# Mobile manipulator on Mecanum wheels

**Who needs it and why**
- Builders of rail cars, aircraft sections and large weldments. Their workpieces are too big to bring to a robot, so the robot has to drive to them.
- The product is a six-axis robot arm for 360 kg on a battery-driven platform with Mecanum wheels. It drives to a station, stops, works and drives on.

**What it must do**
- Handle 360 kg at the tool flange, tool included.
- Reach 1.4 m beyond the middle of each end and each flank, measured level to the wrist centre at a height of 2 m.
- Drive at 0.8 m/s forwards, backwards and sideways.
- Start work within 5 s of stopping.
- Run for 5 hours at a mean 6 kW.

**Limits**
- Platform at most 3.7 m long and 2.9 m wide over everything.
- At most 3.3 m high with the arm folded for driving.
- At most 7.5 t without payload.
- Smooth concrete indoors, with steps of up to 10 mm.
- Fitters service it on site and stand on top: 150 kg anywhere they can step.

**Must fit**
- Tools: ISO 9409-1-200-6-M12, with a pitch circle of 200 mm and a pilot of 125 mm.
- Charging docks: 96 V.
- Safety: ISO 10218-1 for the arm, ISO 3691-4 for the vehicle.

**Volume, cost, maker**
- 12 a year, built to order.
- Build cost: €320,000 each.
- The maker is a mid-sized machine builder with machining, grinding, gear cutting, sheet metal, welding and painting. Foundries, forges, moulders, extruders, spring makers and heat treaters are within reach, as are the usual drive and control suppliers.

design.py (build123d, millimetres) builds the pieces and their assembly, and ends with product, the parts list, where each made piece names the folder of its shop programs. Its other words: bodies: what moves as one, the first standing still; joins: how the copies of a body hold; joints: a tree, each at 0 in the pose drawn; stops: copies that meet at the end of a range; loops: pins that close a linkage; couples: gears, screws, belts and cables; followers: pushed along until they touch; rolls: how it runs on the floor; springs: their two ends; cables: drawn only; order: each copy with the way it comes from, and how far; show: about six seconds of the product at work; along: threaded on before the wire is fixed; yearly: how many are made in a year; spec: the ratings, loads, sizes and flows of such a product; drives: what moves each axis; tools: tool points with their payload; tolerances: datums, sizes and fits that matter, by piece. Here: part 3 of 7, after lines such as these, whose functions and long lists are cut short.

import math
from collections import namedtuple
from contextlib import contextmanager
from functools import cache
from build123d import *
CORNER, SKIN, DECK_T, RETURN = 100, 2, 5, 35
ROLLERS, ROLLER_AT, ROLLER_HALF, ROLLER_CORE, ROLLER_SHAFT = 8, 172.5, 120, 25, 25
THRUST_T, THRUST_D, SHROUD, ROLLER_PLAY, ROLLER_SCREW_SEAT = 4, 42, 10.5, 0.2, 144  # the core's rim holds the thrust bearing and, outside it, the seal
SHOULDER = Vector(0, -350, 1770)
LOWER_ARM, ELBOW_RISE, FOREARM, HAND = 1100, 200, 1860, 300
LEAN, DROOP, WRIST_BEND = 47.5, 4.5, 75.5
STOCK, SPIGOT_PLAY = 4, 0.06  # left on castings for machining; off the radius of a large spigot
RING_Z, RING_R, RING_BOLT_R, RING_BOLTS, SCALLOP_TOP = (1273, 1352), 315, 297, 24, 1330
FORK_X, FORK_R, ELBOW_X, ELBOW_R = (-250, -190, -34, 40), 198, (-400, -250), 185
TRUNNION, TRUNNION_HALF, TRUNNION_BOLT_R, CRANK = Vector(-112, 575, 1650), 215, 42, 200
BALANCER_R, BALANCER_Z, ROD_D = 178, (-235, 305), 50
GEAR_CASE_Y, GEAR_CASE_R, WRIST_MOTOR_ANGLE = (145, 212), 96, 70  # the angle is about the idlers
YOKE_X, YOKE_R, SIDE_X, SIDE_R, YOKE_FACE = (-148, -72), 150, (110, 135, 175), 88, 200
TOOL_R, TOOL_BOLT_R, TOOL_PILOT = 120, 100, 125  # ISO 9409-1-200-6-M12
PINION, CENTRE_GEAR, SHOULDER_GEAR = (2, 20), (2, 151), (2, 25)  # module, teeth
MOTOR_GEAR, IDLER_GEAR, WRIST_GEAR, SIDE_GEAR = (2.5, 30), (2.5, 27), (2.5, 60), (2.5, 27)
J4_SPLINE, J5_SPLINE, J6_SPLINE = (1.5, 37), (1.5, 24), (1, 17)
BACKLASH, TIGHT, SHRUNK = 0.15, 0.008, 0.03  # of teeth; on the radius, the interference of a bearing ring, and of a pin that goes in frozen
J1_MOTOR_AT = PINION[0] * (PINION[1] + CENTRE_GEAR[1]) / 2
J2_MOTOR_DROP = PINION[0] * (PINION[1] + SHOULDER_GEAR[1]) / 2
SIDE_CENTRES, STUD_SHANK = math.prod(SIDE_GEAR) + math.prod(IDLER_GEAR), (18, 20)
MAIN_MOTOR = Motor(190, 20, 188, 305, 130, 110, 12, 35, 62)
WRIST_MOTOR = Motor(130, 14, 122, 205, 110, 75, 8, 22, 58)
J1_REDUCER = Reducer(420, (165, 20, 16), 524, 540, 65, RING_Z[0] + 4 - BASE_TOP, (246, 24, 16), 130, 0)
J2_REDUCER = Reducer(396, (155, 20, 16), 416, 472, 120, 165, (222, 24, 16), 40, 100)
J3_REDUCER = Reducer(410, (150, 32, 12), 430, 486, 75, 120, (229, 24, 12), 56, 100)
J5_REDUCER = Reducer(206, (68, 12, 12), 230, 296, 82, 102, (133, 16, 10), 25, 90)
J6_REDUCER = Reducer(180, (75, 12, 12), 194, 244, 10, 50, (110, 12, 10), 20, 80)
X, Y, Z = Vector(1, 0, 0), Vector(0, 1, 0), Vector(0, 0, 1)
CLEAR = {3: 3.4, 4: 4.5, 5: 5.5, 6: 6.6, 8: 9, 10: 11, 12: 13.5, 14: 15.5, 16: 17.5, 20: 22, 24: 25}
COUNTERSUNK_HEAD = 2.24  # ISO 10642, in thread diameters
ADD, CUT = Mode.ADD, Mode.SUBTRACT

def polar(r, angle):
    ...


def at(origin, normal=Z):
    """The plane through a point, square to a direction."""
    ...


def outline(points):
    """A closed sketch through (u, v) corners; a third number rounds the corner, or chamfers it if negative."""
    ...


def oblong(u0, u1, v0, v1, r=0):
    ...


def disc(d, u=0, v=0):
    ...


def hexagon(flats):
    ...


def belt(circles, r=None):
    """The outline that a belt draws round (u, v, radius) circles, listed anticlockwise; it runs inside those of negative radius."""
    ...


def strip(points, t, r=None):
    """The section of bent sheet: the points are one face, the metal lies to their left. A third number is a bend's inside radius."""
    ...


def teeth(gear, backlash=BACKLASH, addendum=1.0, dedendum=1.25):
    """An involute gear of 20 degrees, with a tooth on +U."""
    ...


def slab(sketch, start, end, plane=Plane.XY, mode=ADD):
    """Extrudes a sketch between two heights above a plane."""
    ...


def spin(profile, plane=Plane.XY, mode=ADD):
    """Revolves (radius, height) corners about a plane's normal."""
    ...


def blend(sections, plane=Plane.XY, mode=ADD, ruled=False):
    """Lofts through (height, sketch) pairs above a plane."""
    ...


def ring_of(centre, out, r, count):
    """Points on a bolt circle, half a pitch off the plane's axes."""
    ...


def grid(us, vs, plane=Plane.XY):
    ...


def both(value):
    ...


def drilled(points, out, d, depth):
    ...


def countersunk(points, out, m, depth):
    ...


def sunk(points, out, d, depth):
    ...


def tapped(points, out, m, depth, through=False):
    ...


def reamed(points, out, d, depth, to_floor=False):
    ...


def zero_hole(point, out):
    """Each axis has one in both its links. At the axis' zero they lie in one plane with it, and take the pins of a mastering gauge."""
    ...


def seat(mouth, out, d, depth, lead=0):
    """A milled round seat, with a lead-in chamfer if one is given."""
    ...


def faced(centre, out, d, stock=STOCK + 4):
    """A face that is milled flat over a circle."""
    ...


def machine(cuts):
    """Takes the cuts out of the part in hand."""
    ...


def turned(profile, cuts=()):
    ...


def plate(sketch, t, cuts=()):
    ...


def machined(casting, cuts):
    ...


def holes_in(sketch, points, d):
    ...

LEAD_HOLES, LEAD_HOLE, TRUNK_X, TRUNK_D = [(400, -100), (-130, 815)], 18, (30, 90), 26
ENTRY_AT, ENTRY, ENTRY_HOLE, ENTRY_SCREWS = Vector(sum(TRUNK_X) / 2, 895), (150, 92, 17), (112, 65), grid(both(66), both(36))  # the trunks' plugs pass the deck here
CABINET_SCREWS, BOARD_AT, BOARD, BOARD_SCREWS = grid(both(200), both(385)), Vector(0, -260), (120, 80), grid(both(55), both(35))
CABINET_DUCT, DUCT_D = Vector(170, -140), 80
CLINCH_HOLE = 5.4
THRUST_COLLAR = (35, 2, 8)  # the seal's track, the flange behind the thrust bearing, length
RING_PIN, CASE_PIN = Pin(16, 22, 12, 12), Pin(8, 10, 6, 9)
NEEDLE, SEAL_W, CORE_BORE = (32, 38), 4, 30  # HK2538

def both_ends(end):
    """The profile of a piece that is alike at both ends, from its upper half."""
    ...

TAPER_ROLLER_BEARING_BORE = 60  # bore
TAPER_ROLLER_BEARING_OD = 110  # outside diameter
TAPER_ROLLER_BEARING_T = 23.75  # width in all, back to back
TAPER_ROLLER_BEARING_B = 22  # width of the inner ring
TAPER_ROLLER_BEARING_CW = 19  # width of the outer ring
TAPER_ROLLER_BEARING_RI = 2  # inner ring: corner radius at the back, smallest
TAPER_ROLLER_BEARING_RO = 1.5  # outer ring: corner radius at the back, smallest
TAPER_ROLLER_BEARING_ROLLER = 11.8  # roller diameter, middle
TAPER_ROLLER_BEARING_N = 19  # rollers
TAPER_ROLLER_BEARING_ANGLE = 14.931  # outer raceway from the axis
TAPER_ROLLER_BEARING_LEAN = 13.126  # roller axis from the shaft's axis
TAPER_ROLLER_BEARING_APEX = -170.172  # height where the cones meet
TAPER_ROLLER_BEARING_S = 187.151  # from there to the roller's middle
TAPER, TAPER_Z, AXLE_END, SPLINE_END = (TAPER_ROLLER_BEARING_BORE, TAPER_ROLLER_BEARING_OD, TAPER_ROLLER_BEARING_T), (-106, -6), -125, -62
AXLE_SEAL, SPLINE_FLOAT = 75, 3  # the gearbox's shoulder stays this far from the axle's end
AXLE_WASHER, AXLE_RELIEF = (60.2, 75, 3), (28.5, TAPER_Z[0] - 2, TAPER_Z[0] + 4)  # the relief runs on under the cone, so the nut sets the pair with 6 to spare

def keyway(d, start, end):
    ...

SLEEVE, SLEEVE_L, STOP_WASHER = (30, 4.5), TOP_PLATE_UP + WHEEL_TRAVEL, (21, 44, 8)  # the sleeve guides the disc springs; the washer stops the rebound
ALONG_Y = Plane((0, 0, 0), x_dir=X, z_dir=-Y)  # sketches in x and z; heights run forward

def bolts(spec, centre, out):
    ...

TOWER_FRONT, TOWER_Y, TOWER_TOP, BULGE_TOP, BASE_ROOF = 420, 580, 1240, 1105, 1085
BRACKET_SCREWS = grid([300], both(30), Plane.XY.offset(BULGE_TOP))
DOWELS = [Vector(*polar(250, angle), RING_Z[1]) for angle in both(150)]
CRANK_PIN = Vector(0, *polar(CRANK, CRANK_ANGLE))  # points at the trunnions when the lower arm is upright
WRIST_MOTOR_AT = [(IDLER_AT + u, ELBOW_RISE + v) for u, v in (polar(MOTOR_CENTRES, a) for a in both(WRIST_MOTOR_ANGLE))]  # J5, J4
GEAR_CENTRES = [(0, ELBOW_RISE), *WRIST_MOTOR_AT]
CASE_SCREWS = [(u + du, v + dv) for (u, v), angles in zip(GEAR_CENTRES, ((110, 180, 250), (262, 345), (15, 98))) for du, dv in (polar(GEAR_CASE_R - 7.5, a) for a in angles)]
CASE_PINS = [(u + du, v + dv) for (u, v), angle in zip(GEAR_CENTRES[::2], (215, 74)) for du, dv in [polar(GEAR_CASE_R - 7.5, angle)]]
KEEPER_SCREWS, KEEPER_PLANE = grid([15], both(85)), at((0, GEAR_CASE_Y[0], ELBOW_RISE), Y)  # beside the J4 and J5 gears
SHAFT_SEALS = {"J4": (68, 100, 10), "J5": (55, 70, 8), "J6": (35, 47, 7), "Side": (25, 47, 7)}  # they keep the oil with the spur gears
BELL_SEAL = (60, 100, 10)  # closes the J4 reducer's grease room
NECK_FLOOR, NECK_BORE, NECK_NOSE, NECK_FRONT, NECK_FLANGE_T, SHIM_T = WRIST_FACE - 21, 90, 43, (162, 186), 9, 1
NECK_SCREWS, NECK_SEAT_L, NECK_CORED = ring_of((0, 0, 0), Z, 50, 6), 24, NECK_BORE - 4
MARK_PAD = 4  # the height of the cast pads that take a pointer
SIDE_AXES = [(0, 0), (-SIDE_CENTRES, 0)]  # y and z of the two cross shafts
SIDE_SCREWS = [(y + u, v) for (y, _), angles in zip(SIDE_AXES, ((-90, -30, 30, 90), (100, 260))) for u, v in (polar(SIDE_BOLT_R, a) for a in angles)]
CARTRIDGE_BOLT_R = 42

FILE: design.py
YOKE_CUTS = [
    seat(X * (YOKE_X[0] - 12), -X, J5_REDUCER.flange + 8, 12),
    seat(X * YOKE_X[0], -X, J5_REDUCER.body, 24, 1),
    tapped(bolts(J5_REDUCER.case_bolts, X * YOKE_X[0], X), -X, 10, 21),
    faced((SIDE_X[1], -SIDE_CENTRES / 2, 0), X, 340),
    *[seat((SIDE_X[1], y, z), X, 65, 34, 1) for y, z in SIDE_AXES],
    reamed([(SIDE_X[1], -SIDE_CENTRES / 2, 0)], X, STUD_SHANK[0], SIDE_X[1] - SIDE_X[0] + 1),
    tapped([p for y, z in SIDE_AXES for p in ring_of((SIDE_X[1], y, z), X, CARTRIDGE_BOLT_R, 4)], X, 6, 12),
    tapped([(SIDE_X[1], y, z) for y, z in SIDE_SCREWS], X, 6, 14),
    seat(Y * -(YOKE_FACE + 30), -Y, J6_REDUCER.flange + 4, 30),
    seat(Y * -YOKE_FACE, -Y, J6_REDUCER.body, 8, 1),
    tapped(bolts(J6_REDUCER.case_bolts, Y * -YOKE_FACE, Y), -Y, 10, 19),
]
YOKE_PLUGS = [tapped([Y * -183 + way * 122], way, 10, 40, through=True) for way in (Vector(u, 0, v) for u, v in (polar(1, -60), polar(1, -120)))]
YOKE_HOLES = [*YOKE_PLUGS, zero_hole((-100, 0, YOKE_R + MARK_PAD), Z), tapped([(x, 0, YOKE_R + MARK_PAD) for x in (-134, -118)], Z, 4, 7), zero_hole((0, -183, 122), Z)]


@cache
def yoke_casting():
    with BuildPart() as yoke:
        spin([(0, YOKE_X[0] - STOCK), (YOKE_R, YOKE_X[0] - STOCK), (YOKE_R, YOKE_X[1], 10), (0, YOKE_X[1])], Plane.YZ)
        slab(outline([(-60, -118), (-60, 118), (-218, 100, 14), (-218, -100, 14)]), YOKE_X[0] + 4, YOKE_X[1] - 2, Plane.YZ)
        slab(outline([(-40, -142), (-40, 142), (-162, 120, 8), (-162, -120, 8)]), YOKE_X[1] - 30, YOKE_X[1] - 8, Plane.YZ)  # the leg's ribs
        slab(oblong(-142, -86, -14, 14, 4), YOKE_R - 10, YOKE_R + MARK_PAD)
        spin([(0, 165), (122, 165, 6), (122, YOKE_FACE + STOCK), (0, YOKE_FACE + STOCK)], ALONG_Y)
        blend([(s, oblong(-100, 116, -w, w, r)) for s, w, r in ((91, 20, 15), (128, 70, 45), (168, 118, 100))], ALONG_Y, ruled=True)
        slab(belt(SIDE_AXES, SIDE_R), SIDE_X[0], SIDE_X[1] + STOCK, Plane.YZ)
        spin([(0, -160), (111, -160), (111, YOKE_X[0] + 16), (118, YOKE_X[0] + 24), (118, -60), (0, -60)], Plane.YZ, CUT)
        spin([(0, 104), (28, 104, 8), (84, 180, 10), (84, 240), (0, 240)], ALONG_Y, CUT)
        slab(disc(69, -SIDE_CENTRES, 0), -20, SIDE_X[0] - 6, Plane.YZ, CUT)
        for y, z in SIDE_AXES:
            slab(disc(56, y, z), 95, 150, Plane.YZ, CUT)
    return yoke.part


def make_yoke():
    return machined(yoke_casting(), YOKE_CUTS + YOKE_HOLES)


# ---------------------------------------------------------------- arm: rings, covers and pins

RING_T = RING_Z[1] - RING_Z[0]
RING_BOLT_POINTS = ring_of(Z * RING_Z[1], Z, RING_BOLT_R, RING_BOLTS)
J1_MOTOR_FACE = Vector(J1_MOTOR_AT, 0, RING_Z[1])
J1_CASE_BOLTS = bolts(J1_REDUCER.case_bolts, Z * RING_Z[1], Z)
SCALLOP_R, COVER_PLUG_R = 19, 113


def motor_bolts(motor, plane):
    return [plane.from_local_coords(polar(motor.bolt_r, 45 + 90 * k)) for k in range(4)]


RING_CUTS = [
    seat(Z * RING_Z[0], -Z, J1_REDUCER.flange, 4, 1), seat(Z * (RING_Z[0] + 4), -Z, 440, 42),
    seat(Z * RING_Z[1], Z, 120, 34, 1), seat(J1_MOTOR_FACE, Z, MAIN_MOTOR.pilot, 5, 1), seat(J1_MOTOR_FACE - Z * 5, Z, 70, 29),
    sunk(J1_CASE_BOLTS, Z, 26, 20), drilled([p - Z * 20 for p in J1_CASE_BOLTS], Z, CLEAR[16], RING_T - 24),
    drilled(RING_BOLT_POINTS, Z, CLEAR[16], RING_Z[1] - SCALLOP_TOP), reamed(DOWELS, Z, RING_PIN.shank, RING_PIN.shank_l + 2), tapped(motor_bolts(MAIN_MOTOR, at(J1_MOTOR_FACE)), Z, 12, 23),
    RING_PLUG := tapped([(-73, 0, RING_Z[1])], Z, 10, RING_T - 46, through=True),
    RING_ZERO := zero_hole((-RING_R, 0, (SCALLOP_TOP + RING_Z[1]) / 2), -X),
]


def scallop(k):
    return Rot(0, 0, 360 * (k + 0.5) / RING_BOLTS) * belt([(RING_BOLT_R, 0, SCALLOP_R), (RING_R + 14, 0, SCALLOP_R + 10)])


def make_swing_ring():
    with BuildPart() as ring:
        slab(disc(2 * RING_R), *RING_Z)
        for k in range(RING_BOLTS):
            slab(scallop(k), RING_Z[0], SCALLOP_TOP, mode=CUT)
        machine(RING_CUTS)
    return ring.part


# Covers are drawn from the reducer's flange at z = 0, outward.
J2_COVER_H, J2_MOTOR_TURN = 125, 45
J2_MOTOR_FACE = at((0, -J2_MOTOR_DROP, J2_COVER_H)).rotated((0, 0, J2_MOTOR_TURN))
J2_COVER_CUTS = [
    faced((0, 0, 0), -Z, J2_REDUCER.flange + 20), seat((0, 0, 0), -Z, J2_REDUCER.body, 7, 1), drilled(bolts(J2_REDUCER.case_bolts, (0, 0, 0), Z), -Z, CLEAR[16], 22),
    faced(J2_MOTOR_FACE.origin, Z, 290), seat(J2_MOTOR_FACE.origin, Z, MAIN_MOTOR.pilot, 24, 1), tapped(motor_bolts(MAIN_MOTOR, J2_MOTOR_FACE), Z, 12, 20, through=True),
    sunk(bolts(J2_REDUCER.case_bolts, Z * 26, Z), Z, 26, 6), J2_PLUGS := tapped(grid(both(COVER_PLUG_R), [0], J2_MOTOR_FACE), Z, 10, 20, through=True),
]


@cache
def shoulder_cover_casting():
    with BuildPart() as cover:
        spin([(0, -STOCK), (J2_REDUCER.flange / 2, -STOCK), (J2_REDUCER.flange / 2 - 1, 22, 3), (0, 22)])
        blend([(20, disc(346)), (J2_COVER_H + STOCK, disc(262, 0, -J2_MOTOR_DROP))], ruled=True)
        blend([(-STOCK, disc(326)), (6, disc(322)), (J2_COVER_H - 20, disc(244, 0, -J2_MOTOR_DROP + 2))], ruled=True, mode=CUT)
        spin([(0, 90), (62, 90), (60, 140), (0, 140)], at((0, -J2_MOTOR_DROP, 0)), CUT)
    return cover.part


def make_shoulder_cover():
    return machined(shoulder_cover_casting(), J2_COVER_CUTS)


J3_COVER_H = 70
J3_COVER_PROFILE = [(J3_REDUCER.body / 2, 0, -1), (J3_REDUCER.flange / 2, 0, -1), (J3_REDUCER.flange / 2, 15, -1), (150 - SPIGOT_PLAY, 15), (150 - SPIGOT_PLAY, 34, -1), (143, 34), (143, J3_COVER_H, -3), (65, J3_COVER_H, -1), (65, 50), (132, 50), (132, 7), (J3_REDUCER.body / 2, 7)]
J3_COVER_CUTS = [drilled(bolts(J3_REDUCER.case_bolts, (0, 0, 0), Z), -Z, CLEAR[12], 15), tapped(motor_bolts(MAIN_MOTOR, at(Z * J3_COVER_H)), Z, 12, 20, through=True),
                 J3_PLUGS := tapped(grid(both(COVER_PLUG_R), [0], at(Z * J3_COVER_H)), Z, 10, 20, through=True)]


def make_elbow_cover():
    return turned(J3_COVER_PROFILE, J3_COVER_CUTS)


J5_COVER_PROFILE = [(0, 30), (104, 30), (104, 7), (J5_REDUCER.body / 2, 7), (J5_REDUCER.body / 2, 0, -1), (148, 0, -1), (148, 12, -2), (119, 12, 2), (117, 47, 12), (0, 47)]
J5_COVER_CUTS = [drilled(bolts(J5_REDUCER.case_bolts, (0, 0, 0), Z), -Z, CLEAR[10], 12), tapped([Z * 47], Z, 12, 17, through=True)]


def make_wrist_cover():
    return turned(J5_COVER_PROFILE, J5_COVER_CUTS)


SIDE_COVER_H, SIDE_ROOM = SIDE_X[2] - SIDE_X[1], (73, 33)
SIDE_COVER_CUTS = [sunk([(y, z, SIDE_COVER_H) for y, z in SIDE_SCREWS], Z, 11, 7), drilled([(y, z, SIDE_COVER_H - 7) for y, z in SIDE_SCREWS], Z, CLEAR[6], SIDE_COVER_H - 7)]
SIDE_PLUGS = [tapped([(x, 0, SIDE_ROOM[1] / 2)], out, 10, SIDE_R - SIDE_ROOM[0] + 1, through=True) for x, out in ((SIDE_R, X), (-SIDE_CENTRES - SIDE_R, -X))]  # to fill and to drain


def make_side_cover():
    with BuildPart() as cover:
        slab(belt(SIDE_AXES, SIDE_R), 0, SIDE_COVER_H)
        slab(belt(SIDE_AXES, SIDE_ROOM[0]), 0, SIDE_ROOM[1], mode=CUT)
        machine(SIDE_COVER_CUTS + SIDE_PLUGS)
    return cover.part


# The gear case is drawn in x and z of the forearm, from the motors' face forward
CASE_H, CASE_FLOOR, CASE_WALL = GEAR_CASE_Y[1] - GEAR_CASE_Y[0], 14, 15
CASE_CUTS = [*[seat((u, v, 0), -Z, WRIST_MOTOR.pilot, CASE_FLOOR, 1) for u, v in GEAR_CENTRES],
             tapped([p for u, v in GEAR_CENTRES for p in motor_bolts(WRIST_MOTOR, at((u, v, 0)))], -Z, 8, CASE_FLOOR, through=True),
             reamed([(u, v, CASE_H) for u, v in CASE_PINS], Z, CASE_PIN.head, CASE_PIN.head_l + 2),
             drilled([(u, v, 0) for u, v in CASE_SCREWS], -Z, CLEAR[8], CASE_H)]
MOTOR_TURNS = [180 / MOTOR_GEAR[1] - angle * (1 + IDLER_GEAR[1] / MOTOR_GEAR[1]) for angle in both(WRIST_MOTOR_ANGLE)]
CASE_PLUGS = [tapped([Vector(u, v, CASE_FLOOR + 12) + way * GEAR_CASE_R], way, 10, CASE_WALL + 1, through=True)  # to drain and to fill
              for (u, v), angle in zip(WRIST_MOTOR_AT, both(50)) for way in [Vector(*polar(1, angle))]]

def make_gear_case():
    with BuildPart() as case:
        slab(belt(GEAR_CENTRES, GEAR_CASE_R), 0, CASE_H)
        slab(belt(GEAR_CENTRES, GEAR_CASE_R - CASE_WALL), CASE_FLOOR, CASE_H, mode=CUT)
        machine(CASE_CUTS + CASE_PLUGS)
    return case.part


TOOL_T = HAND - YOKE_FACE - J6_REDUCER.end
TOOL_PROFILE = [(0, 7), (J6_REDUCER.pilot / 2, 7), (J6_REDUCER.pilot / 2, 0, -1), (100, 0), (100, -8), (TOOL_R, -8, -1), (TOOL_R, TOOL_T, -2), (TOOL_PILOT / 2, TOOL_T, -1), (TOOL_PILOT / 2, TOOL_T - 14), (0, TOOL_T - 14)]
TOOL_BOLTS = bolts(J6_REDUCER.out_bolts, Z * TOOL_T, Z)
TOOL_CUTS = [sunk(TOOL_BOLTS, Z, 20, 14), drilled([p - Z * 14 for p in TOOL_BOLTS], Z, CLEAR[12], TOOL_T - 14),
             tapped(ring_of(Z * TOOL_T, Z, TOOL_BOLT_R, 6), Z, 12, 24), reamed([(TOOL_BOLT_R, 0, TOOL_T)], Z, 12, 16), TOOL_ZERO := zero_hole((0, TOOL_R, 8), Y)]


def make_tool_flange():
    return turned(TOOL_PROFILE, TOOL_CUTS)


# The pin's collar seats on the lower arm, and the cap clamps the bearing's inner ring against it.
SUPPORT_COLLAR, SUPPORT_PIN_L = (68, 96), 119.7
SUPPORT_PIN_PROFILE = [(0, 0), (35 + SHRUNK, 0, -1), (35 + SHRUNK, SUPPORT_COLLAR[0]), *[(41, z, -0.5) for z in SUPPORT_COLLAR], (35 + TIGHT, SUPPORT_COLLAR[1]), (35 + TIGHT, SUPPORT_PIN_L, -1), (0, SUPPORT_PIN_L)]
SUPPORT_PIN_CUTS = [tapped(ring_of(Z * SUPPORT_PIN_L, Z, 26, 6), Z, 6, 14)]
SUPPORT_CAP_PROFILE = [(0, 0), (41, 0), (41, 3), (61.5, 3, -0.5), (61.5, 12, -1), (0, 12)]
SUPPORT_CAP_CUTS = [drilled(ring_of(Z * 12, Z, 26, 6), Z, CLEAR[6], 12)]


def make_support_pin():
    return turned(SUPPORT_PIN_PROFILE, SUPPORT_PIN_CUTS)


def make_support_cap():
    """It holds the bearing's inner ring, and shields the rest."""
    return turned(SUPPORT_CAP_PROFILE, SUPPORT_CAP_CUTS)


# ---------------------------------------------------------------- arm: the balancer, drawn from its trunnions toward the crank pin

CAP_BOLT_R, BUSH, PISTON_T, PISTON_AT, EYE_L, ROD_THREAD = 166, (50, 55, 40), 30, -110, 130, 36
BALANCER_SEAT = 308
BALANCER_CUTS = [*[cut for z, out in zip(BALANCER_Z, both(Z)) for cut in (
                     faced(Z * z, out, 380), seat(Z * z, out, BALANCER_SEAT, 8, 1), tapped(ring_of(Z * z, Z, CAP_BOLT_R, 12), out, 12, 26))],
                 *[cut for out in both(X) for cut in (faced(out * TRUNNION_HALF, out, 130), seat(out * TRUNNION_HALF, out, BUSH[1], BUSH[2] + 2, 1))]]


@cache
def balancer_casting():
    low, high = BALANCER_Z[0] - STOCK, BALANCER_Z[1] + STOCK
    face, cored = TRUNNION_HALF + STOCK, BUSH[1] / 2 - STOCK
    with BuildPart() as housing:
        spin([(0, low), (BALANCER_R, low), (BALANCER_R, high), (0, high)])
        for out in both(X):
            spin([(cored, 150), (60, 150), (52, face), (cored, face)], at((0, 0, 0), out))
        spin([(0, low), (150, low), (150, low + 45), (162, low + 70), (162, high - 70), (150, high - 45), (150, high), (0, high)], mode=CUT)
    return housing.part


def make_balancer_housing():
    return machined(balancer_casting(), BALANCER_CUTS)


OUTER_SPRING, INNER_SPRING = (276, 34, 6, 570), (196, 25, 9, 570)
ROD_GUIDE, GUIDE_FLOOR = (52, 70, 320), 34  # bore, outside and length of a tube that is shrunk into the nose, with a bush for the rod at each end


def spring_rib(seat_z, way):
    """A rib between the springs' end coils centres both, with 1 of play a side"""
    radii = (INNER_SPRING[0] / 2 + 1, OUTER_SPRING[0] / 2 - OUTER_SPRING[1] - 1)[::-way]
    return [(radii[0], seat_z), *[(r, seat_z + 20 * way, -1) for r in radii], (radii[1], seat_z)]


FRONT_CAP_PROFILE = [(ROD_GUIDE[0] / 2, GUIDE_FLOOR), (ROD_GUIDE[1] / 2, GUIDE_FLOOR), (ROD_GUIDE[1] / 2, -6, -1), *spring_rib(-6, -1), (BALANCER_SEAT / 2 - SPIGOT_PLAY, -6, -1), (BALANCER_SEAT / 2 - SPIGOT_PLAY, 0),
                     (BALANCER_R + 2, 0, -1), (BALANCER_R + 2, 17, -1), (150, 17), (60, 40), (ROD_GUIDE[0] / 2, 40, -1)]
REAR_CAP_PROFILE = [(0, 26), (96, 26), (140, 2), (140, -6), (BALANCER_SEAT / 2 - SPIGOT_PLAY, -6, -1), (BALANCER_SEAT / 2 - SPIGOT_PLAY, 0), (BALANCER_R + 2, 0, -1), (BALANCER_R + 2, 17, -3), (152, 17), (112, 42, 40), (0, 42)]
CAP_CUTS = [drilled(ring_of((0, 0, 0), Z, CAP_BOLT_R, 12), -Z, CLEAR[12], 17)]


def make_balancer_nose():
    return turned(FRONT_CAP_PROFILE, CAP_CUTS)


def rod_guide_profile(outside):
    end, lead = ROD_GUIDE[2] / 2, 1 + (outside - ROD_GUIDE[1]) / 2
    return both_ends([(outside / 2, end, -lead), (BUSH[1] / 2, end, -1), (BUSH[1] / 2, end - BUSH[2]), (ROD_GUIDE[0] / 2, end - BUSH[2])])


def make_rod_guide():
    return turned(rod_guide_profile(ROD_GUIDE[1] + 2 * SHRUNK))


def make_balancer_cap():
    return turned(REAR_CAP_PROFILE, CAP_CUTS)


CRANK_AT = (Pos(SHOULDER) * Rot(-LEAN, 0, 0) * Pos(CRANK_PIN + X * TRUNNION.X)).position
ROD_REACH = (CRANK_AT - TRUNNION).length
ROD_L = round(ROD_REACH - EYE_L - PISTON_AT, 1)
PISTON_PROFILE = [(18.25, -PISTON_T, -0.5), (140, -PISTON_T, -4), (140, 0, -1), *spring_rib(0, 1), (18.25, 0, -0.5)]
ROD_TAIL, ROD_RELIEF = -65, (15.75, 8)  # the relief lets the eye run up to the shoulder
ROD_PROFILE = [(0, ROD_TAIL), (18, ROD_TAIL, -2.5), (18, 0), (ROD_D / 2 - 0.025, 0, -1), (ROD_D / 2 - 0.025, ROD_L, -2), (ROD_RELIEF[0], ROD_L), (ROD_RELIEF[0], ROD_L + ROD_RELIEF[1]), (18, ROD_L + ROD_RELIEF[1]),
               (18, ROD_L + 55, -2.5), (0, ROD_L + 55)]
SPRING_L = BALANCER_Z[1] - 6 - PISTON_AT
TOMMY_HOLE = [drilled([(ROD_D / 2, 0, ROD_L - 30)], X, 20, ROD_D)]  # a bar here turns the rod into its eye, against the springs' preload


def make_piston():
    return turned(PISTON_PROFILE)


def make_balancer_rod():
    return turned(ROD_PROFILE, TOMMY_HOLE)


def sleeve(bore, outside, length, lead=0):
    return turned([(bore / 2, 0), (outside / 2, 0, -lead), (outside / 2, length, -lead), (bore / 2, length)])


def make_outer_spring():
    return sleeve(OUTER_SPRING[0] - 2 * OUTER_SPRING[1], OUTER_SPRING[0], SPRING_L)


def make_inner_spring():
    return sleeve(INNER_SPRING[0] - 2 * INNER_SPRING[1], INNER_SPRING[0], SPRING_L)


TRUNNION_PROFILE = [(0, 10), (55, 10, -1), (55, 0), (27.48, 0), (27.48, -74.6, -1), (24.975, -74.6), (24.975, -112, -1.5), (0, -112)]
TRUNNION_CUTS = [drilled(ring_of(Z * 10, Z, TRUNNION_BOLT_R, 8), Z, CLEAR[8], 10)]
CRANK_PIN_D, CRANK_PIN_STEP, CRANK_PIN_L = (50 + 2 * SHRUNK, 49.97), 58, 284  # shrunk into the near leg; g6 in the eye and the far leg
CRANK_PIN_PROFILE = [(0, 0), (CRANK_PIN_D[0] / 2, 0, -1.5), (CRANK_PIN_D[0] / 2, CRANK_PIN_STEP - 2), (CRANK_PIN_D[1] / 2, CRANK_PIN_STEP), (CRANK_PIN_D[1] / 2, CRANK_PIN_L, -1.5), (0, CRANK_PIN_L)]
EYE_W, EYE_BALL = 35, 66  # the inner ring and its sphere, ISO 12240-1 series E, size 50
SPACER_L = (FORK_X[2] - FORK_X[1] - EYE_W) / 2 - 0.5
SPACER_PROFILE = [(25.1, 0, -0.5), (29, 0, -0.5), (29, SPACER_L, -0.5), (25.1, SPACER_L, -0.5)]


def make_trunnion_pin():
    return turned(TRUNNION_PROFILE, TRUNNION_CUTS)


def make_crank_pin():
    return turned(CRANK_PIN_PROFILE)


def make_eye_spacer():
    return turned(SPACER_PROFILE)


# ---------------------------------------------------------------- arm: gears, shafts and cartridges

def tip_r(gear):
    return gear[0] * (gear[1] + 2) / 2


def toothed(profile, gear, start, end, keyed=None, cuts=()):
    with BuildPart() as wheel:
        spin(profile)
        slab(disc(2 * tip_r(gear) + 4) - teeth(gear), start, end, mode=CUT)
        if keyed:
            keyway(keyed, min(p[1] for p in profile), max(p[1] for p in profile))
        machine(cuts)
    return wheel.part


# The pinion is keyed, and a screw draws it against the end of the motor's shaft. A cross hole ends its keyway.
PINION_TEETH, PINION_SCREW_Z, PINION_KEY_END = (-105, -83), -92, -55
PINION_PROFILE = [(0, PINION_SCREW_Z), (9.5, PINION_SCREW_Z), (9.5, PINION_TEETH[0]), (tip_r(PINION), PINION_TEETH[0]), (tip_r(PINION), PINION_TEETH[1]), (16.5, PINION_TEETH[1]), (16.5, -66), (27.5, -66, -1), (27.5, -6, -1), (17.5, -6, -1), (17.5, -62), (0, -62)]
PINION_CUTS = [drilled([(27.5, 0, PINION_KEY_END)], X, 12, 12), drilled([Z * PINION_SCREW_Z], -Z, CLEAR[12], -PINION_SCREW_Z - MAIN_MOTOR.shaft_l)]


def make_motor_pinion():
    with BuildPart() as pinion:
        add(toothed(PINION_PROFILE, PINION, *PINION_TEETH, cuts=PINION_CUTS))
        keyway(MAIN_MOTOR.shaft, PINION_KEY_END, 0)
    return pinion.part


# The wrist's spur gears are small and reach their shafts through idlers, so that their teeth run at 13.4 m/s at most (J6: 11.2). Both of their rooms are sealed,
# and half filled with gear oil ISO VG 100. The mitre gears, at 7.5 m/s at most, run in semi-fluid grease.
GEAR_W, SIDE_TEETH = 18, (5, 21)
MOTOR_GEAR_PROFILE = [(11, 0, -0.5), (tip_r(MOTOR_GEAR), 0), (tip_r(MOTOR_GEAR), GEAR_W), (22, GEAR_W), (22, 40, -1), (11, 40, -0.5)]
MOTOR_GEAR_CUTS = [tapped([(22, 0, 29)], X, 6, 9, through=True)]  # over the key
SIDE_HUB_R = 17.2  # the hub covers its keyway, and touches only the bearing's inner ring
SIDE_GEAR_PROFILE = [(12.485, 0, -0.5), (SIDE_HUB_R, 0), (SIDE_HUB_R, SIDE_TEETH[0]), *[(tip_r(SIDE_GEAR), z) for z in SIDE_TEETH], (12.485, SIDE_TEETH[1], -0.5)]


def make_motor_gear():
    return toothed(MOTOR_GEAR_PROFILE, MOTOR_GEAR, 0, GEAR_W, WRIST_MOTOR.shaft, MOTOR_GEAR_CUTS)


def make_side_gear():
    return toothed(SIDE_GEAR_PROFILE, SIDE_GEAR, *SIDE_TEETH, keyed=25)


# Retaining rings: the shaft or bore, the groove's diameter and width, the ring's thickness and breadth, and its standard
Clip = namedtuple("Clip", "size groove width t breadth standard")
CLIPS = {"Idler circlip": Clip(15, 14.3, 1.1, 1, 2.2, "DIN 471"), "J5 shaft circlip": Clip(50, 47, 2.15, 2, 5.1, "DIN 471"), "J5 bore circlip": Clip(80, 83.5, 2.65, 2.5, 7, "DIN 472"),
         "J6 shaft circlip": Clip(30, 29, 1.6, 1.5, 2.3, "flat wire SW"), "J6 bore circlip": Clip(42, 43.2, 1.6, 1.5, 2.3, "flat wire SB"), "J4 bore circlip": Clip(85, 87.4, 2.7, 2.5, 3.4, "flat wire SB")}


def clip_groove(name, face, way):
    """The groove of a ring that holds a bearing's face: diameter, start and end. The ring lies that way from the face."""
    return CLIPS[name].groove, *sorted((face, face + way * CLIPS[name].width))


def cut_groove(name, face, way):
    d, start, end = clip_groove(name, face, way)
    small, large = sorted((d, 2 * CLIPS[name].size - d))
    slab(disc(large) - disc(small), start, end, mode=CUT)


def grooved(profile, *groove, cuts=()):
    with BuildPart() as piece:
        spin(profile)
        cut_groove(*groove)
        machine(cuts)
    return piece.part


# An idler runs on two bearings with its rib between them. A stud is drawn from the face that it is shrunk into; the heights are those of its idlers.
IDLER_W, IDLER_BEARING, LONG_STUD, SHORT_STUD = 16, (15, 28, 7), (9, 31), (12,)
IDLER_SEAT_R, STUD_R = IDLER_BEARING[1] / 2 - TIGHT, IDLER_BEARING[0] / 2 - 0.005
IDLER_PROFILE = both_ends([(tip_r(IDLER_GEAR), IDLER_W / 2), (IDLER_SEAT_R, IDLER_W / 2, -0.5), *[(r, IDLER_W / 2 - IDLER_BEARING[2]) for r in (IDLER_SEAT_R, 12.5)]])
IDLER_SPACER_L = LONG_STUD[1] - LONG_STUD[0] - IDLER_W
IDLER_SPACER_PROFILE = [(7.55, 0, -0.3), (9.3, 0, -0.3), (9.3, IDLER_SPACER_L, -0.3), (7.55, IDLER_SPACER_L, -0.3)]


def stud_profile(heights):
    shank, end = STUD_SHANK[0] / 2 + 0.02, heights[-1] + IDLER_W + 3.5
    return [(0, -STUD_SHANK[1]), (shank, -STUD_SHANK[1], -1), (shank, 0), (12, 0), (12, heights[0] - 2, -0.5), (9.3, heights[0] - 2), (9.3, heights[0]), (STUD_R, heights[0]), (STUD_R, end, -0.5), (0, end)]


def stud_clip(heights):
    return "Idler circlip", heights[-1] + IDLER_W, 1


def make_idler_gear():
    return toothed(IDLER_PROFILE, IDLER_GEAR, *both(IDLER_W / 2))


def make_long_idler_stud():
    return grooved(stud_profile(LONG_STUD), *stud_clip(LONG_STUD))


def make_short_idler_stud():
    return grooved(stud_profile(SHORT_STUD), *stud_clip(SHORT_STUD))


def make_idler_spacer():
    return turned(IDLER_SPACER_PROFILE)


# The shafts are drawn along the forearm, forward from the elbow axis: where each tube starts and ends
J4_TUBE, J5_TUBE, J6_BAR = (60, 4, -85, 1370), (40, 4, -95, 1670), (20, -140, 1735)
# Unsupported they would whirl near or under their speeds (1700 rpm; J6 3200). Two sealed ball bearings on each inner shaft steady it in the tube round it, which
# lifts that to 4200 rpm and more. Each slides to its place, is bonded there and stands between two collars. The gears' bores funnel them into the tubes.
STEADY_Z, WELD_SOCKET, GROUND_OFF, HONED_OUT, COLLAR_L = (306, 1070), 10, 0.05, 0.05, 12
J4_BORE, J5_BORE = (tube[0] - 2 * tube[1] + HONED_OUT for tube in (J4_TUBE, J5_TUBE))
J4_TEETH, J5_TEETH, J5_SEAL_Z = (-171, -171 + GEAR_W), (-193, -193 + GEAR_W), -150
J6_SEAL_Z = J5_TEETH[0] + 8
J4_GEAR_PROFILE = [(47.5 - TIGHT, J4_TEETH[0], -0.5), (tip_r(WRIST_GEAR), J4_TEETH[0]), (tip_r(WRIST_GEAR), J4_TEETH[1]), (45, J4_TEETH[1]), (39, -147), (39, -145), (35 + TIGHT, -145), (35 + TIGHT, -124, -0.3),
                   (34, -124), (34, -110), (33, -106), (33, J4_TUBE[2] + WELD_SOCKET, -0.5), (30.03, J4_TUBE[2] + WELD_SOCKET, -0.5), (30.03, J4_TUBE[2]), (J4_BORE / 2, J4_TUBE[2]), (J4_BORE / 2, -105),
                   (28.5, -140), (28.5, J5_SEAL_Z), (35, J5_SEAL_Z), (35, -159, -0.5), (44, -159), (44, -160), (47.5 - TIGHT, -160)]
J5_GEAR_PROFILE = [(23.5, J5_TEETH[0], -0.5), (tip_r(WRIST_GEAR), J5_TEETH[0]), (tip_r(WRIST_GEAR), J5_TEETH[1]), (33, J5_TEETH[1]), (33, J4_TEETH[0]), (30 + TIGHT, J4_TEETH[0]), (30 + TIGHT, -159.5, -0.5),
                   (27.5, -159.5), (27.5, -151), (26, -147), (22, -147), (22, J5_TUBE[2] + WELD_SOCKET), (20.03, J5_TUBE[2] + WELD_SOCKET, -0.5), (20.03, J5_TUBE[2]), (J5_BORE / 2, J5_TUBE[2]), (J5_BORE / 2, -105),
                   (19, -135), (19, J6_SEAL_Z), (23.5, J6_SEAL_Z)]
# The J6 shaft has no bearing of its own at this end: the motor carries it, and the slender bar takes up 0.1 of offset with 5 N.
COUPLING_END = 8 - GEAR_CASE_Y[1]  # 2 short of the motor shaft's shoulder
COUPLING_TRACK = [(17.5, J5_TEETH[0] - 1), (17.5, -183), (16.2, -179)]
COUPLING_PROFILE = [(11, COUPLING_END, -0.5), (19, COUPLING_END, -0.5), (19, J5_TEETH[0] - 1), *COUPLING_TRACK, (16.2, J6_BAR[1], -0.5),
                    (J6_BAR[0] / 2, J6_BAR[1], -0.5), (J6_BAR[0] / 2, J6_BAR[1] - 8), (11, J6_BAR[1] - 8)]
COUPLING_CUTS = [tapped([(-19, 0, COUPLING_END + 5)], -X, 6, 9, through=True)]


# With the forearm raised, the J4 and J5 shafts hang on their bearings' outer rings. A forked plate on the elbow, slid in behind the J4 gear, holds the one;
# a ring on the J4 gear holds the other, and is screwed on through holes in the J5 gear.
KEEPER_R, KEEPER_T, KEEPER_BORE, KEEPER_MOUTH, KEEPER_EAR_R = 66, 4, 102, 86, 9
KEEPER_RING_T, KEEPER_RING_BORE, KEEPER_RING_SCREWS = 2.5, 88, ring_of((0, 0, 0), Z, 57, 4)
KEEPER_RING_CUTS = [countersunk([p + Z * KEEPER_RING_T for p in KEEPER_RING_SCREWS], Z, 3, KEEPER_RING_T)]
J4_GEAR_CUTS = [tapped([p + Z * J4_TEETH[0] for p in KEEPER_RING_SCREWS], -Z, 3, 7)]
J5_GEAR_CUTS = [drilled([p + Z * J5_TEETH[0] for p in KEEPER_RING_SCREWS], -Z, 10, GEAR_W)]


def make_keeper_plate():
    low, high = [(p.X, p.Y, KEEPER_EAR_R) for p in KEEPER_SCREWS]
    fork = belt([(0, 0, KEEPER_R), low, (0, 0, KEEPER_R), high]) - disc(KEEPER_BORE) - oblong(-2 * KEEPER_R, 0, *both(KEEPER_MOUTH / 2))
    return plate(holes_in(fork, KEEPER_SCREWS, CLEAR[6]), KEEPER_T)


def keeper_ring_outline():
    return disc(2 * KEEPER_R) - disc(KEEPER_RING_BORE)


def make_keeper_ring():
    return plate(keeper_ring_outline(), KEEPER_RING_T, KEEPER_RING_CUTS)


def collar_profile(d):
    """Its nose touches only the bearing's inner ring."""
    return [(d / 2, 0, -0.3), (d / 2 + 1.8, 0), (d / 2 + 1.8, 1), (d / 2 + 5, 1, -0.5), (d / 2 + 5, COLLAR_L, -1.5), (d / 2, COLLAR_L, -0.3)]


def collar_cuts(d):
    return [tapped([(d / 2 + 5, 0, COLLAR_L / 2)], X, 4, 5.5, through=True)]


def make_j5_collar():
    return turned(collar_profile(J5_TUBE[0]), collar_cuts(J5_TUBE[0]))


def make_j6_collar():
    return turned(collar_profile(J6_BAR[0]), collar_cuts(J6_BAR[0]))


def make_j4_gear():
    return toothed(J4_GEAR_PROFILE, WRIST_GEAR, *J4_TEETH, cuts=J4_GEAR_CUTS)


def make_j5_gear():
    return toothed(J5_GEAR_PROFILE, WRIST_GEAR, *J5_TEETH, cuts=J5_GEAR_CUTS)


def make_j6_coupling():
    with BuildPart() as coupling:
        spin(COUPLING_PROFILE)
        keyway(WRIST_MOTOR.shaft, COUPLING_END, J6_BAR[1])
        machine(COUPLING_CUTS)
    return coupling.part


def make_j4_tube():
    return sleeve(J4_BORE, J4_TUBE[0], J4_TUBE[3] - J4_TUBE[2])


def make_j5_tube():
    return sleeve(J5_BORE, J5_TUBE[0] - GROUND_OFF, J5_TUBE[3] - J5_TUBE[2])


J6_BAR_L, J6_PILOT = J6_BAR[2] - J6_BAR[1] + 8, 10
J6_BAR_CUTS = [reamed([Z * J6_BAR_L], Z, J6_PILOT, 10, to_floor=True)]  # centres the spline end for welding


def make_j6_bar():
    return plate(disc(J6_BAR[0] - GROUND_OFF), J6_BAR_L, J6_BAR_CUTS)


SPLINE_Z = (55, 85)


def spline_profile(gear, pilot, bore):
    """It is thinner than its shaft, and chamfered for the weld, so that bearings and seal slide over it."""
    neck = gear[0] * (gear[1] / 2 - 1.25) - 0.25
    start = [(bore, -8, -0.5) if bore else (0, -8), (pilot, -8, -0.5), (pilot, 0)]
    return start + [(tip_r(gear), 0, -2), (tip_r(gear), 30), (neck, 30), (neck, SPLINE_Z[0]), (tip_r(gear), SPLINE_Z[0]), (tip_r(gear), SPLINE_Z[1], -0.5), (bore, SPLINE_Z[1])]


J4_END_PROFILE, J5_END_PROFILE, J6_END_PROFILE = spline_profile(J4_SPLINE, 25.97, 22), spline_profile(J5_SPLINE, 15.97, 12.5), spline_profile(J6_SPLINE, J6_PILOT / 2 - 0.02, 0)


def make_j4_spline_end():
    return toothed(J4_END_PROFILE, J4_SPLINE, *SPLINE_Z)


def make_j5_spline_end():
    return toothed(J5_END_PROFILE, J5_SPLINE, *SPLINE_Z)


def make_j6_spline_end():
    return toothed(J6_END_PROFILE, J6_SPLINE, *SPLINE_Z)


NECK_FLANGE = (NECK_FLOOR + SHIM_T, NECK_FLOOR + SHIM_T + NECK_FLANGE_T)
NECK_PROFILE = [(40, NECK_NOSE, -0.5), (NECK_BORE / 2 - 0.01, NECK_NOSE, -1), (NECK_BORE / 2 - 0.01, NECK_FLANGE[0]), (54.6, NECK_FLANGE[0], -0.5), (54.6, NECK_FLANGE[1]), (36, NECK_FLANGE[1], -1), (36, 140), (40, 140)]
NECK_CUTS = [drilled([p + Z * NECK_FLANGE[1] for p in NECK_SCREWS], Z, CLEAR[5], NECK_FLANGE_T)]
# A spacer takes each bevel pinion's thrust from its front bearing to the rear one, which has the shoulder. When the teeth pull it into mesh, a circlip on its tail
# and another in the bore hold it; the spacer is lapped to leave 0.05 of end play.
J5_BEARING_Z, J6_BEARING_Z = (50, 140), (32, 78)  # the outer faces of each pair
NECK_CLIP = ("J5 bore circlip", J5_BEARING_Z[0], -1)
J5_SPACER_PROFILE, J6_SPACER_PROFILE = ([(r + 0.05, 0, -0.3), (r + wall, 0, -0.3), (r + wall, length, -0.3), (r + 0.05, length, -0.3)] for r, wall, length in ((25, 3.5, 58), (15, 2, 32)))
CARTRIDGE_NOSE, CARTRIDGE_R = 36, 32.5 + TIGHT  # the nose's chamfer clears the tips of the J5 pinion's teeth by 2
SIDE_SEAL_Z = SIDE_X[1] - 16
CARTRIDGE_PROFILE = [(26, CARTRIDGE_NOSE, -0.5), (CARTRIDGE_R, CARTRIDGE_NOSE, -3.5), (CARTRIDGE_R, SIDE_X[1] + SHIM_T), (50, SIDE_X[1] + SHIM_T, -0.5), (50, SIDE_X[1] + 7, -0.5), (26, SIDE_X[1] + 7, -0.5),
                     (26, SIDE_X[1] - 8), (23.5, SIDE_X[1] - 8, -0.5), (23.5, SIDE_SEAL_Z), (22, SIDE_SEAL_Z), (22, CARTRIDGE_NOSE + 15), (26, CARTRIDGE_NOSE + 15)]
CARTRIDGE_CUTS = [drilled(ring_of(Z * (SIDE_X[1] + 7), Z, CARTRIDGE_BOLT_R, 4), Z, CLEAR[6], 7 - SHIM_T)]


def make_neck_cartridge():
    return grooved(NECK_PROFILE, *NECK_CLIP, cuts=NECK_CUTS)


def make_neck_shim():
    """Like the side shims, it is ground to suit at assembly, and sets its gear's mounting distance."""
    return plate(holes_in(disc(109) - disc(NECK_BORE + 0.6), NECK_SCREWS, CLEAR[5]), SHIM_T)


def make_side_shim():
    return plate(holes_in(disc(100) - disc(65.6), CARTRIDGE_CUTS[0].points, CLEAR[6]), SHIM_T)


def make_j5_spacer():
    return turned(J5_SPACER_PROFILE)


def make_j6_spacer():
    return turned(J6_SPACER_PROFILE)


def make_side_cartridge():
    return turned(CARTRIDGE_PROFILE, CARTRIDGE_CUTS)


RED_BOX, RED_BOX_Z, BRACKET_X, BRACKET_T = (110, 120, 170), 1255, 352, 4
BRACKET_HOLES = [Vector(BRACKET_X, 0, RED_BOX_Z + z) for z in (-60, -10)]


def make_box_bracket():
    with BuildPart() as bracket:
        slab(strip([(282, BULGE_TOP), (BRACKET_X, BULGE_TOP), (BRACKET_X, RED_BOX_Z + 12)], BRACKET_T), *both(48), Plane.XZ)
        machine([drilled([p + Z * BRACKET_T for p in BRACKET_SCREWS], Z, CLEAR[8], BRACKET_T), drilled(BRACKET_HOLES, X, CLEAR[6], BRACKET_T)])
    return bracket.part


def make_brake_board():
    return plate(holes_in(oblong(*both(BOARD[0] / 2), *both(BOARD[1] / 2)), BOARD_SCREWS, 3.2), 1.6)


# ---------------------------------------------------------------- bought: fasteners and bearings

KEY_FLATS = {3: 2.5, 4: 3, 5: 4, 6: 5, 8: 6, 10: 8, 12: 10, 14: 12, 16: 14, 20: 17, 24: 19}
CAP_HEAD, BUTTON_HEAD = {3: 5.5, 4: 7, 5: 8.5, 6: 10, 8: 13, 10: 16, 12: 18, 14: 21, 16: 24, 20: 30, 24: 36}, {3: (5.7, 1.65, 2), 4: (7.6, 2.2, 2.5), 5: (9.5, 2.75, 3), 6: (10.5, 3.3, 4), 8: (14, 4.4, 5)}


def screw(head, m, length, flats, socket):
    with BuildPart() as piece:
        spin([(0, -length), (m / 2, -length), (m / 2, 0), *head])
        slab(hexagon(flats), head[-1][1] - socket, head[-1][1], mode=CUT)
    return piece.part


def make_cap_screw(m, length):
    return screw([(CAP_HEAD[m] / 2, 0), (CAP_HEAD[m] / 2, m, -m / 12), (0, m)], m, length, KEY_FLATS[m], m / 2)


def make_button_screw(m, length):
    d, h, flats = BUTTON_HEAD[m]
    return screw([(d / 2, 0), (d / 2, 0.3 * h), (0.26 * d, h), (0, h)], m, length, flats, 0.6 * h)


def make_countersunk_screw(m, length):
    """The origin lies in its top face."""
    r = COUNTERSUNK_HEAD * m / 2
    with BuildPart() as piece:
        spin([(0, -length), (m / 2, -length), (m / 2, m / 2 - r), (r, 0), (0, 0)])
        slab(hexagon(BUTTON_HEAD[m][2]), -0.4 * m, 0, mode=CUT)
    return piece.part


def make_shoulder_screw(size):
    """The origin lies under its head."""
    tip = -size.length - size.thread_l
    with BuildPart() as piece:
        spin([(0, tip), (size.thread / 2, tip), (size.thread / 2, -size.length), (size.d / 2 - 0.015, -size.length, -0.4), (size.d / 2 - 0.015, 0), (size.head / 2, 0), (size.head / 2, size.head_h, -1), (0, size.head_h)])
        slab(hexagon(size.flats), 0.4 * size.head_h, size.head_h, mode=CUT)
    return piece.part


def make_circlip(clip):
    """Its lugs are left off"""
    small, large = sorted((clip.groove, clip.groove + math.copysign(2 * clip.breadth, clip.size - clip.groove)))
    return plate(disc(large) - disc(small) - oblong(0, large, *both(clip.size / 10)), clip.t)


def make_set_screw(m, length):
    return screw([(0, 0)], m, length, m / 2, min(m / 2, 4))


def make_clinch_nut():
    return turned([(2, -1.9), (CLINCH_HOLE / 2, -1.9), (CLINCH_HOLE / 2, 0), (3.95, 0), (3.95, 2.1), (2, 2.1)])


def make_dowel(size):
    shank, head = size.shank / 2 + 0.01, size.head / 2 - 0.01
    return turned([(0, -size.shank_l), (shank, -size.shank_l, -size.head / 16), (shank, 0), (head, 0), (head, size.head_l, -size.head / 8), (0, size.head_l)])


def make_diamond_pin(size):
    along, across = 0.65 * size.head, 0.41 * size.head
    with BuildPart() as pin:
        add(make_dowel(size))
        slab(disc(size.head + 4) - outline([(along, 0), (0, across), (-along, 0), (0, -across)]), 0, size.head_l, mode=CUT)
    return pin.part


def make_standoff():
    with BuildPart() as standoff:
        slab(hexagon(5.5), 0, 10)
        slab(disc(3), -6, 0)
        slab(disc(3), 4, 10, mode=CUT)
    return standoff.part


def race(bore, outside, width, gap):
    """The parting between a bearing's rings, round its rolling elements."""
    r, h = (bore + outside) / 4 + gap, (outside - bore) / 14
    return [(r - h, 0), (r - h, 0.25 * width - gap), (r + h, 0.25 * width - gap), (r + h, 0.75 * width + gap), (r - h, 0.75 * width + gap), (r - h, width)]


def make_inner_ring(bore, outside, width):
    return turned([(bore / 2, 0, -0.5), *race(bore, outside, width, -0.03), (bore / 2, width, -0.5)])


def make_outer_ring(bore, outside, width):
    return turned([(outside / 2, 0, -0.5), *race(bore, outside, width, 0.03), (outside / 2, width, -0.5)])


def make_taper_roller_bearing_outer_ring():
    slope = math.tan(math.radians(TAPER_ROLLER_BEARING_ANGLE))
    with BuildPart() as ring:
        Cylinder(TAPER_ROLLER_BEARING_OD / 2, TAPER_ROLLER_BEARING_CW, align=(Align.CENTER, Align.CENTER, Align.MIN))
        fillet(ring.edges().filter_by(GeomType.CIRCLE).sort_by(Axis.Z)[0], TAPER_ROLLER_BEARING_RO)
        Cone(0.04 - TAPER_ROLLER_BEARING_APEX * slope, 0.04 + (TAPER_ROLLER_BEARING_CW - TAPER_ROLLER_BEARING_APEX) * slope, TAPER_ROLLER_BEARING_CW, align=(Align.CENTER, Align.CENTER, Align.MIN), mode=Mode.SUBTRACT)
    return ring.part


def make_taper_roller_bearing_inner_ring():
    half = math.radians(TAPER_ROLLER_BEARING_ANGLE - TAPER_ROLLER_BEARING_LEAN)  # the roller's own taper
    slope = math.tan(math.radians(TAPER_ROLLER_BEARING_LEAN) - half)
    long = 0.68 * TAPER_ROLLER_BEARING_B
    low, high = TAPER_ROLLER_BEARING_T - 0.87 * TAPER_ROLLER_BEARING_B, TAPER_ROLLER_BEARING_T - 0.19 * TAPER_ROLLER_BEARING_B  # the raceway lies between two ribs
    r_low, r_high = (low - TAPER_ROLLER_BEARING_APEX) * slope + 0.05, (high - TAPER_ROLLER_BEARING_APEX) * slope + 0.05
    cage = (TAPER_ROLLER_BEARING_BORE + TAPER_ROLLER_BEARING_OD) / 4 + 0.2 * TAPER_ROLLER_BEARING_ROLLER
    flare = 0.41 * TAPER_ROLLER_BEARING_B * math.tan(math.radians(TAPER_ROLLER_BEARING_LEAN))
    with BuildPart() as ring:
        with Locations((0, 0, (low + high) / 2)):
            Cone(cage - flare, cage + flare, 0.82 * TAPER_ROLLER_BEARING_B)
            Cone(cage - flare - 0.12 * TAPER_ROLLER_BEARING_ROLLER, cage + flare - 0.12 * TAPER_ROLLER_BEARING_ROLLER, 0.82 * TAPER_ROLLER_BEARING_B, mode=Mode.SUBTRACT)
        with Locations(*[Rot(0, 0, 360 * k / TAPER_ROLLER_BEARING_N) * Pos(0, 0, TAPER_ROLLER_BEARING_APEX) * Rot(0, TAPER_ROLLER_BEARING_LEAN, 0) * Pos(0, 0, TAPER_ROLLER_BEARING_S) for k in range(TAPER_ROLLER_BEARING_N)]):
            Cone((TAPER_ROLLER_BEARING_S - long / 2) * math.tan(half), (TAPER_ROLLER_BEARING_S + long / 2) * math.tan(half), long)
        with BuildSketch(Plane.XZ):
            Polygon((TAPER_ROLLER_BEARING_BORE / 2, TAPER_ROLLER_BEARING_T - TAPER_ROLLER_BEARING_B), (r_low + 0.12 * TAPER_ROLLER_BEARING_ROLLER, TAPER_ROLLER_BEARING_T - TAPER_ROLLER_BEARING_B), (r_low + 0.12 * TAPER_ROLLER_BEARING_ROLLER, low), (r_low, low), (r_high, high),
                    (r_high + 0.35 * TAPER_ROLLER_BEARING_ROLLER, high), (r_high + 0.35 * TAPER_ROLLER_BEARING_ROLLER, TAPER_ROLLER_BEARING_T), (TAPER_ROLLER_BEARING_BORE / 2, TAPER_ROLLER_BEARING_T), align=None)
        revolve(axis=Axis.Z)
        fillet(ring.edges().filter_by(GeomType.CIRCLE).group_by(Axis.Z)[-1].sort_by(SortBy.RADIUS)[0], TAPER_ROLLER_BEARING_RI)
    return ring.part

def make_needle_bearing():
    return sleeve(ROLLER_SHAFT + 0.04, *NEEDLE, 0.6)


def make_stop_washer():
    return sleeve(*STOP_WASHER)


def make_roller_seal():
    """The lip is drawn as it is moulded, smaller than its shaft."""
    r = THRUST_COLLAR[0] / 2
    return turned([(r + 0.5, 0), (THRUST_D / 2, 0, -0.5), (THRUST_D / 2, SEAL_W, -0.5), (r + 0.5, SEAL_W), (r - 0.4, SEAL_W - 1), (r - 0.4, SEAL_W - 1.5)])


def make_thrust_bearing():
    return sleeve(ROLLER_SHAFT + 0.1, THRUST_D - 0.5, THRUST_T)  # cage and washers come this much under their size


def make_bush():
    return sleeve(*BUSH, 0.8)


def lip_seal(bore, outside, width):
    """The lip is drawn as it is moulded, smaller than its shaft."""
    lip = [(bore / 2 + 0.6, width - 2), (bore / 2 - 0.4, width - 3), (bore / 2 - 0.4, width - 4), (bore / 2 + 0.6, width - 6)]
    return turned([(bore / 2 + 0.6, 0), (outside / 2, 0), (outside / 2, width), (outside / 2 - 2, width), (outside / 2 - 2, 2), (bore / 2 + 3, 2), (bore / 2 + 3, width - 2), *lip])


def grommet(hole, bore):
    return turned([(bore / 2, -DECK_T - SKIN - 3), (hole / 2, -DECK_T - SKIN - 3, -1), (hole / 2, 0), (hole / 2 + 4, 0), (hole / 2 + 3, 3), (bore / 2, 3)])


def make_lead_grommet():
    return grommet(LEAD_HOLE, 14.2)


def make_cable_entry():
    frame = holes_in(oblong(*both(ENTRY[0] / 2), *both(ENTRY[1] / 2), 6), grid([x - ENTRY_AT.X for x in TRUNK_X], [0]), TRUNK_D + 0.2)
    return plate(holes_in(frame, ENTRY_SCREWS, CLEAR[5]), ENTRY[2])


def make_duct_grommet():
    return grommet(DUCT_D, DUCT_D - 8)


def make_axle_seal():
    return lip_seal(AXLE_SEAL, TAPER[1], 10)


def make_bell_seal():
    return lip_seal(*BELL_SEAL)


def make_shaft_seal(name):
    """Its rubber jacket comes over size, and grips its seat."""
    bore, outside, width = SHAFT_SEALS[name]
    return lip_seal(bore, outside + 0.1, width)


def make_swing_seal():
    return lip_seal(100, 120, 12)


def make_axle_washer():
    return sleeve(*AXLE_WASHER)


def make_axle_lock_nut():
    with BuildPart() as nut:
        spin([(30, 0), (36.5, 0), (40, 2), (40, 13), (30, 13)])
        for k in range(4):
            slab(Rot(0, 0, 90 * k) * oblong(37, 41, -3.5, 3.5), 0, 13, mode=CUT)
    return nut.part


def make_piston_nut():
    return plate(hexagon(55) - disc(ROD_THREAD), 31)
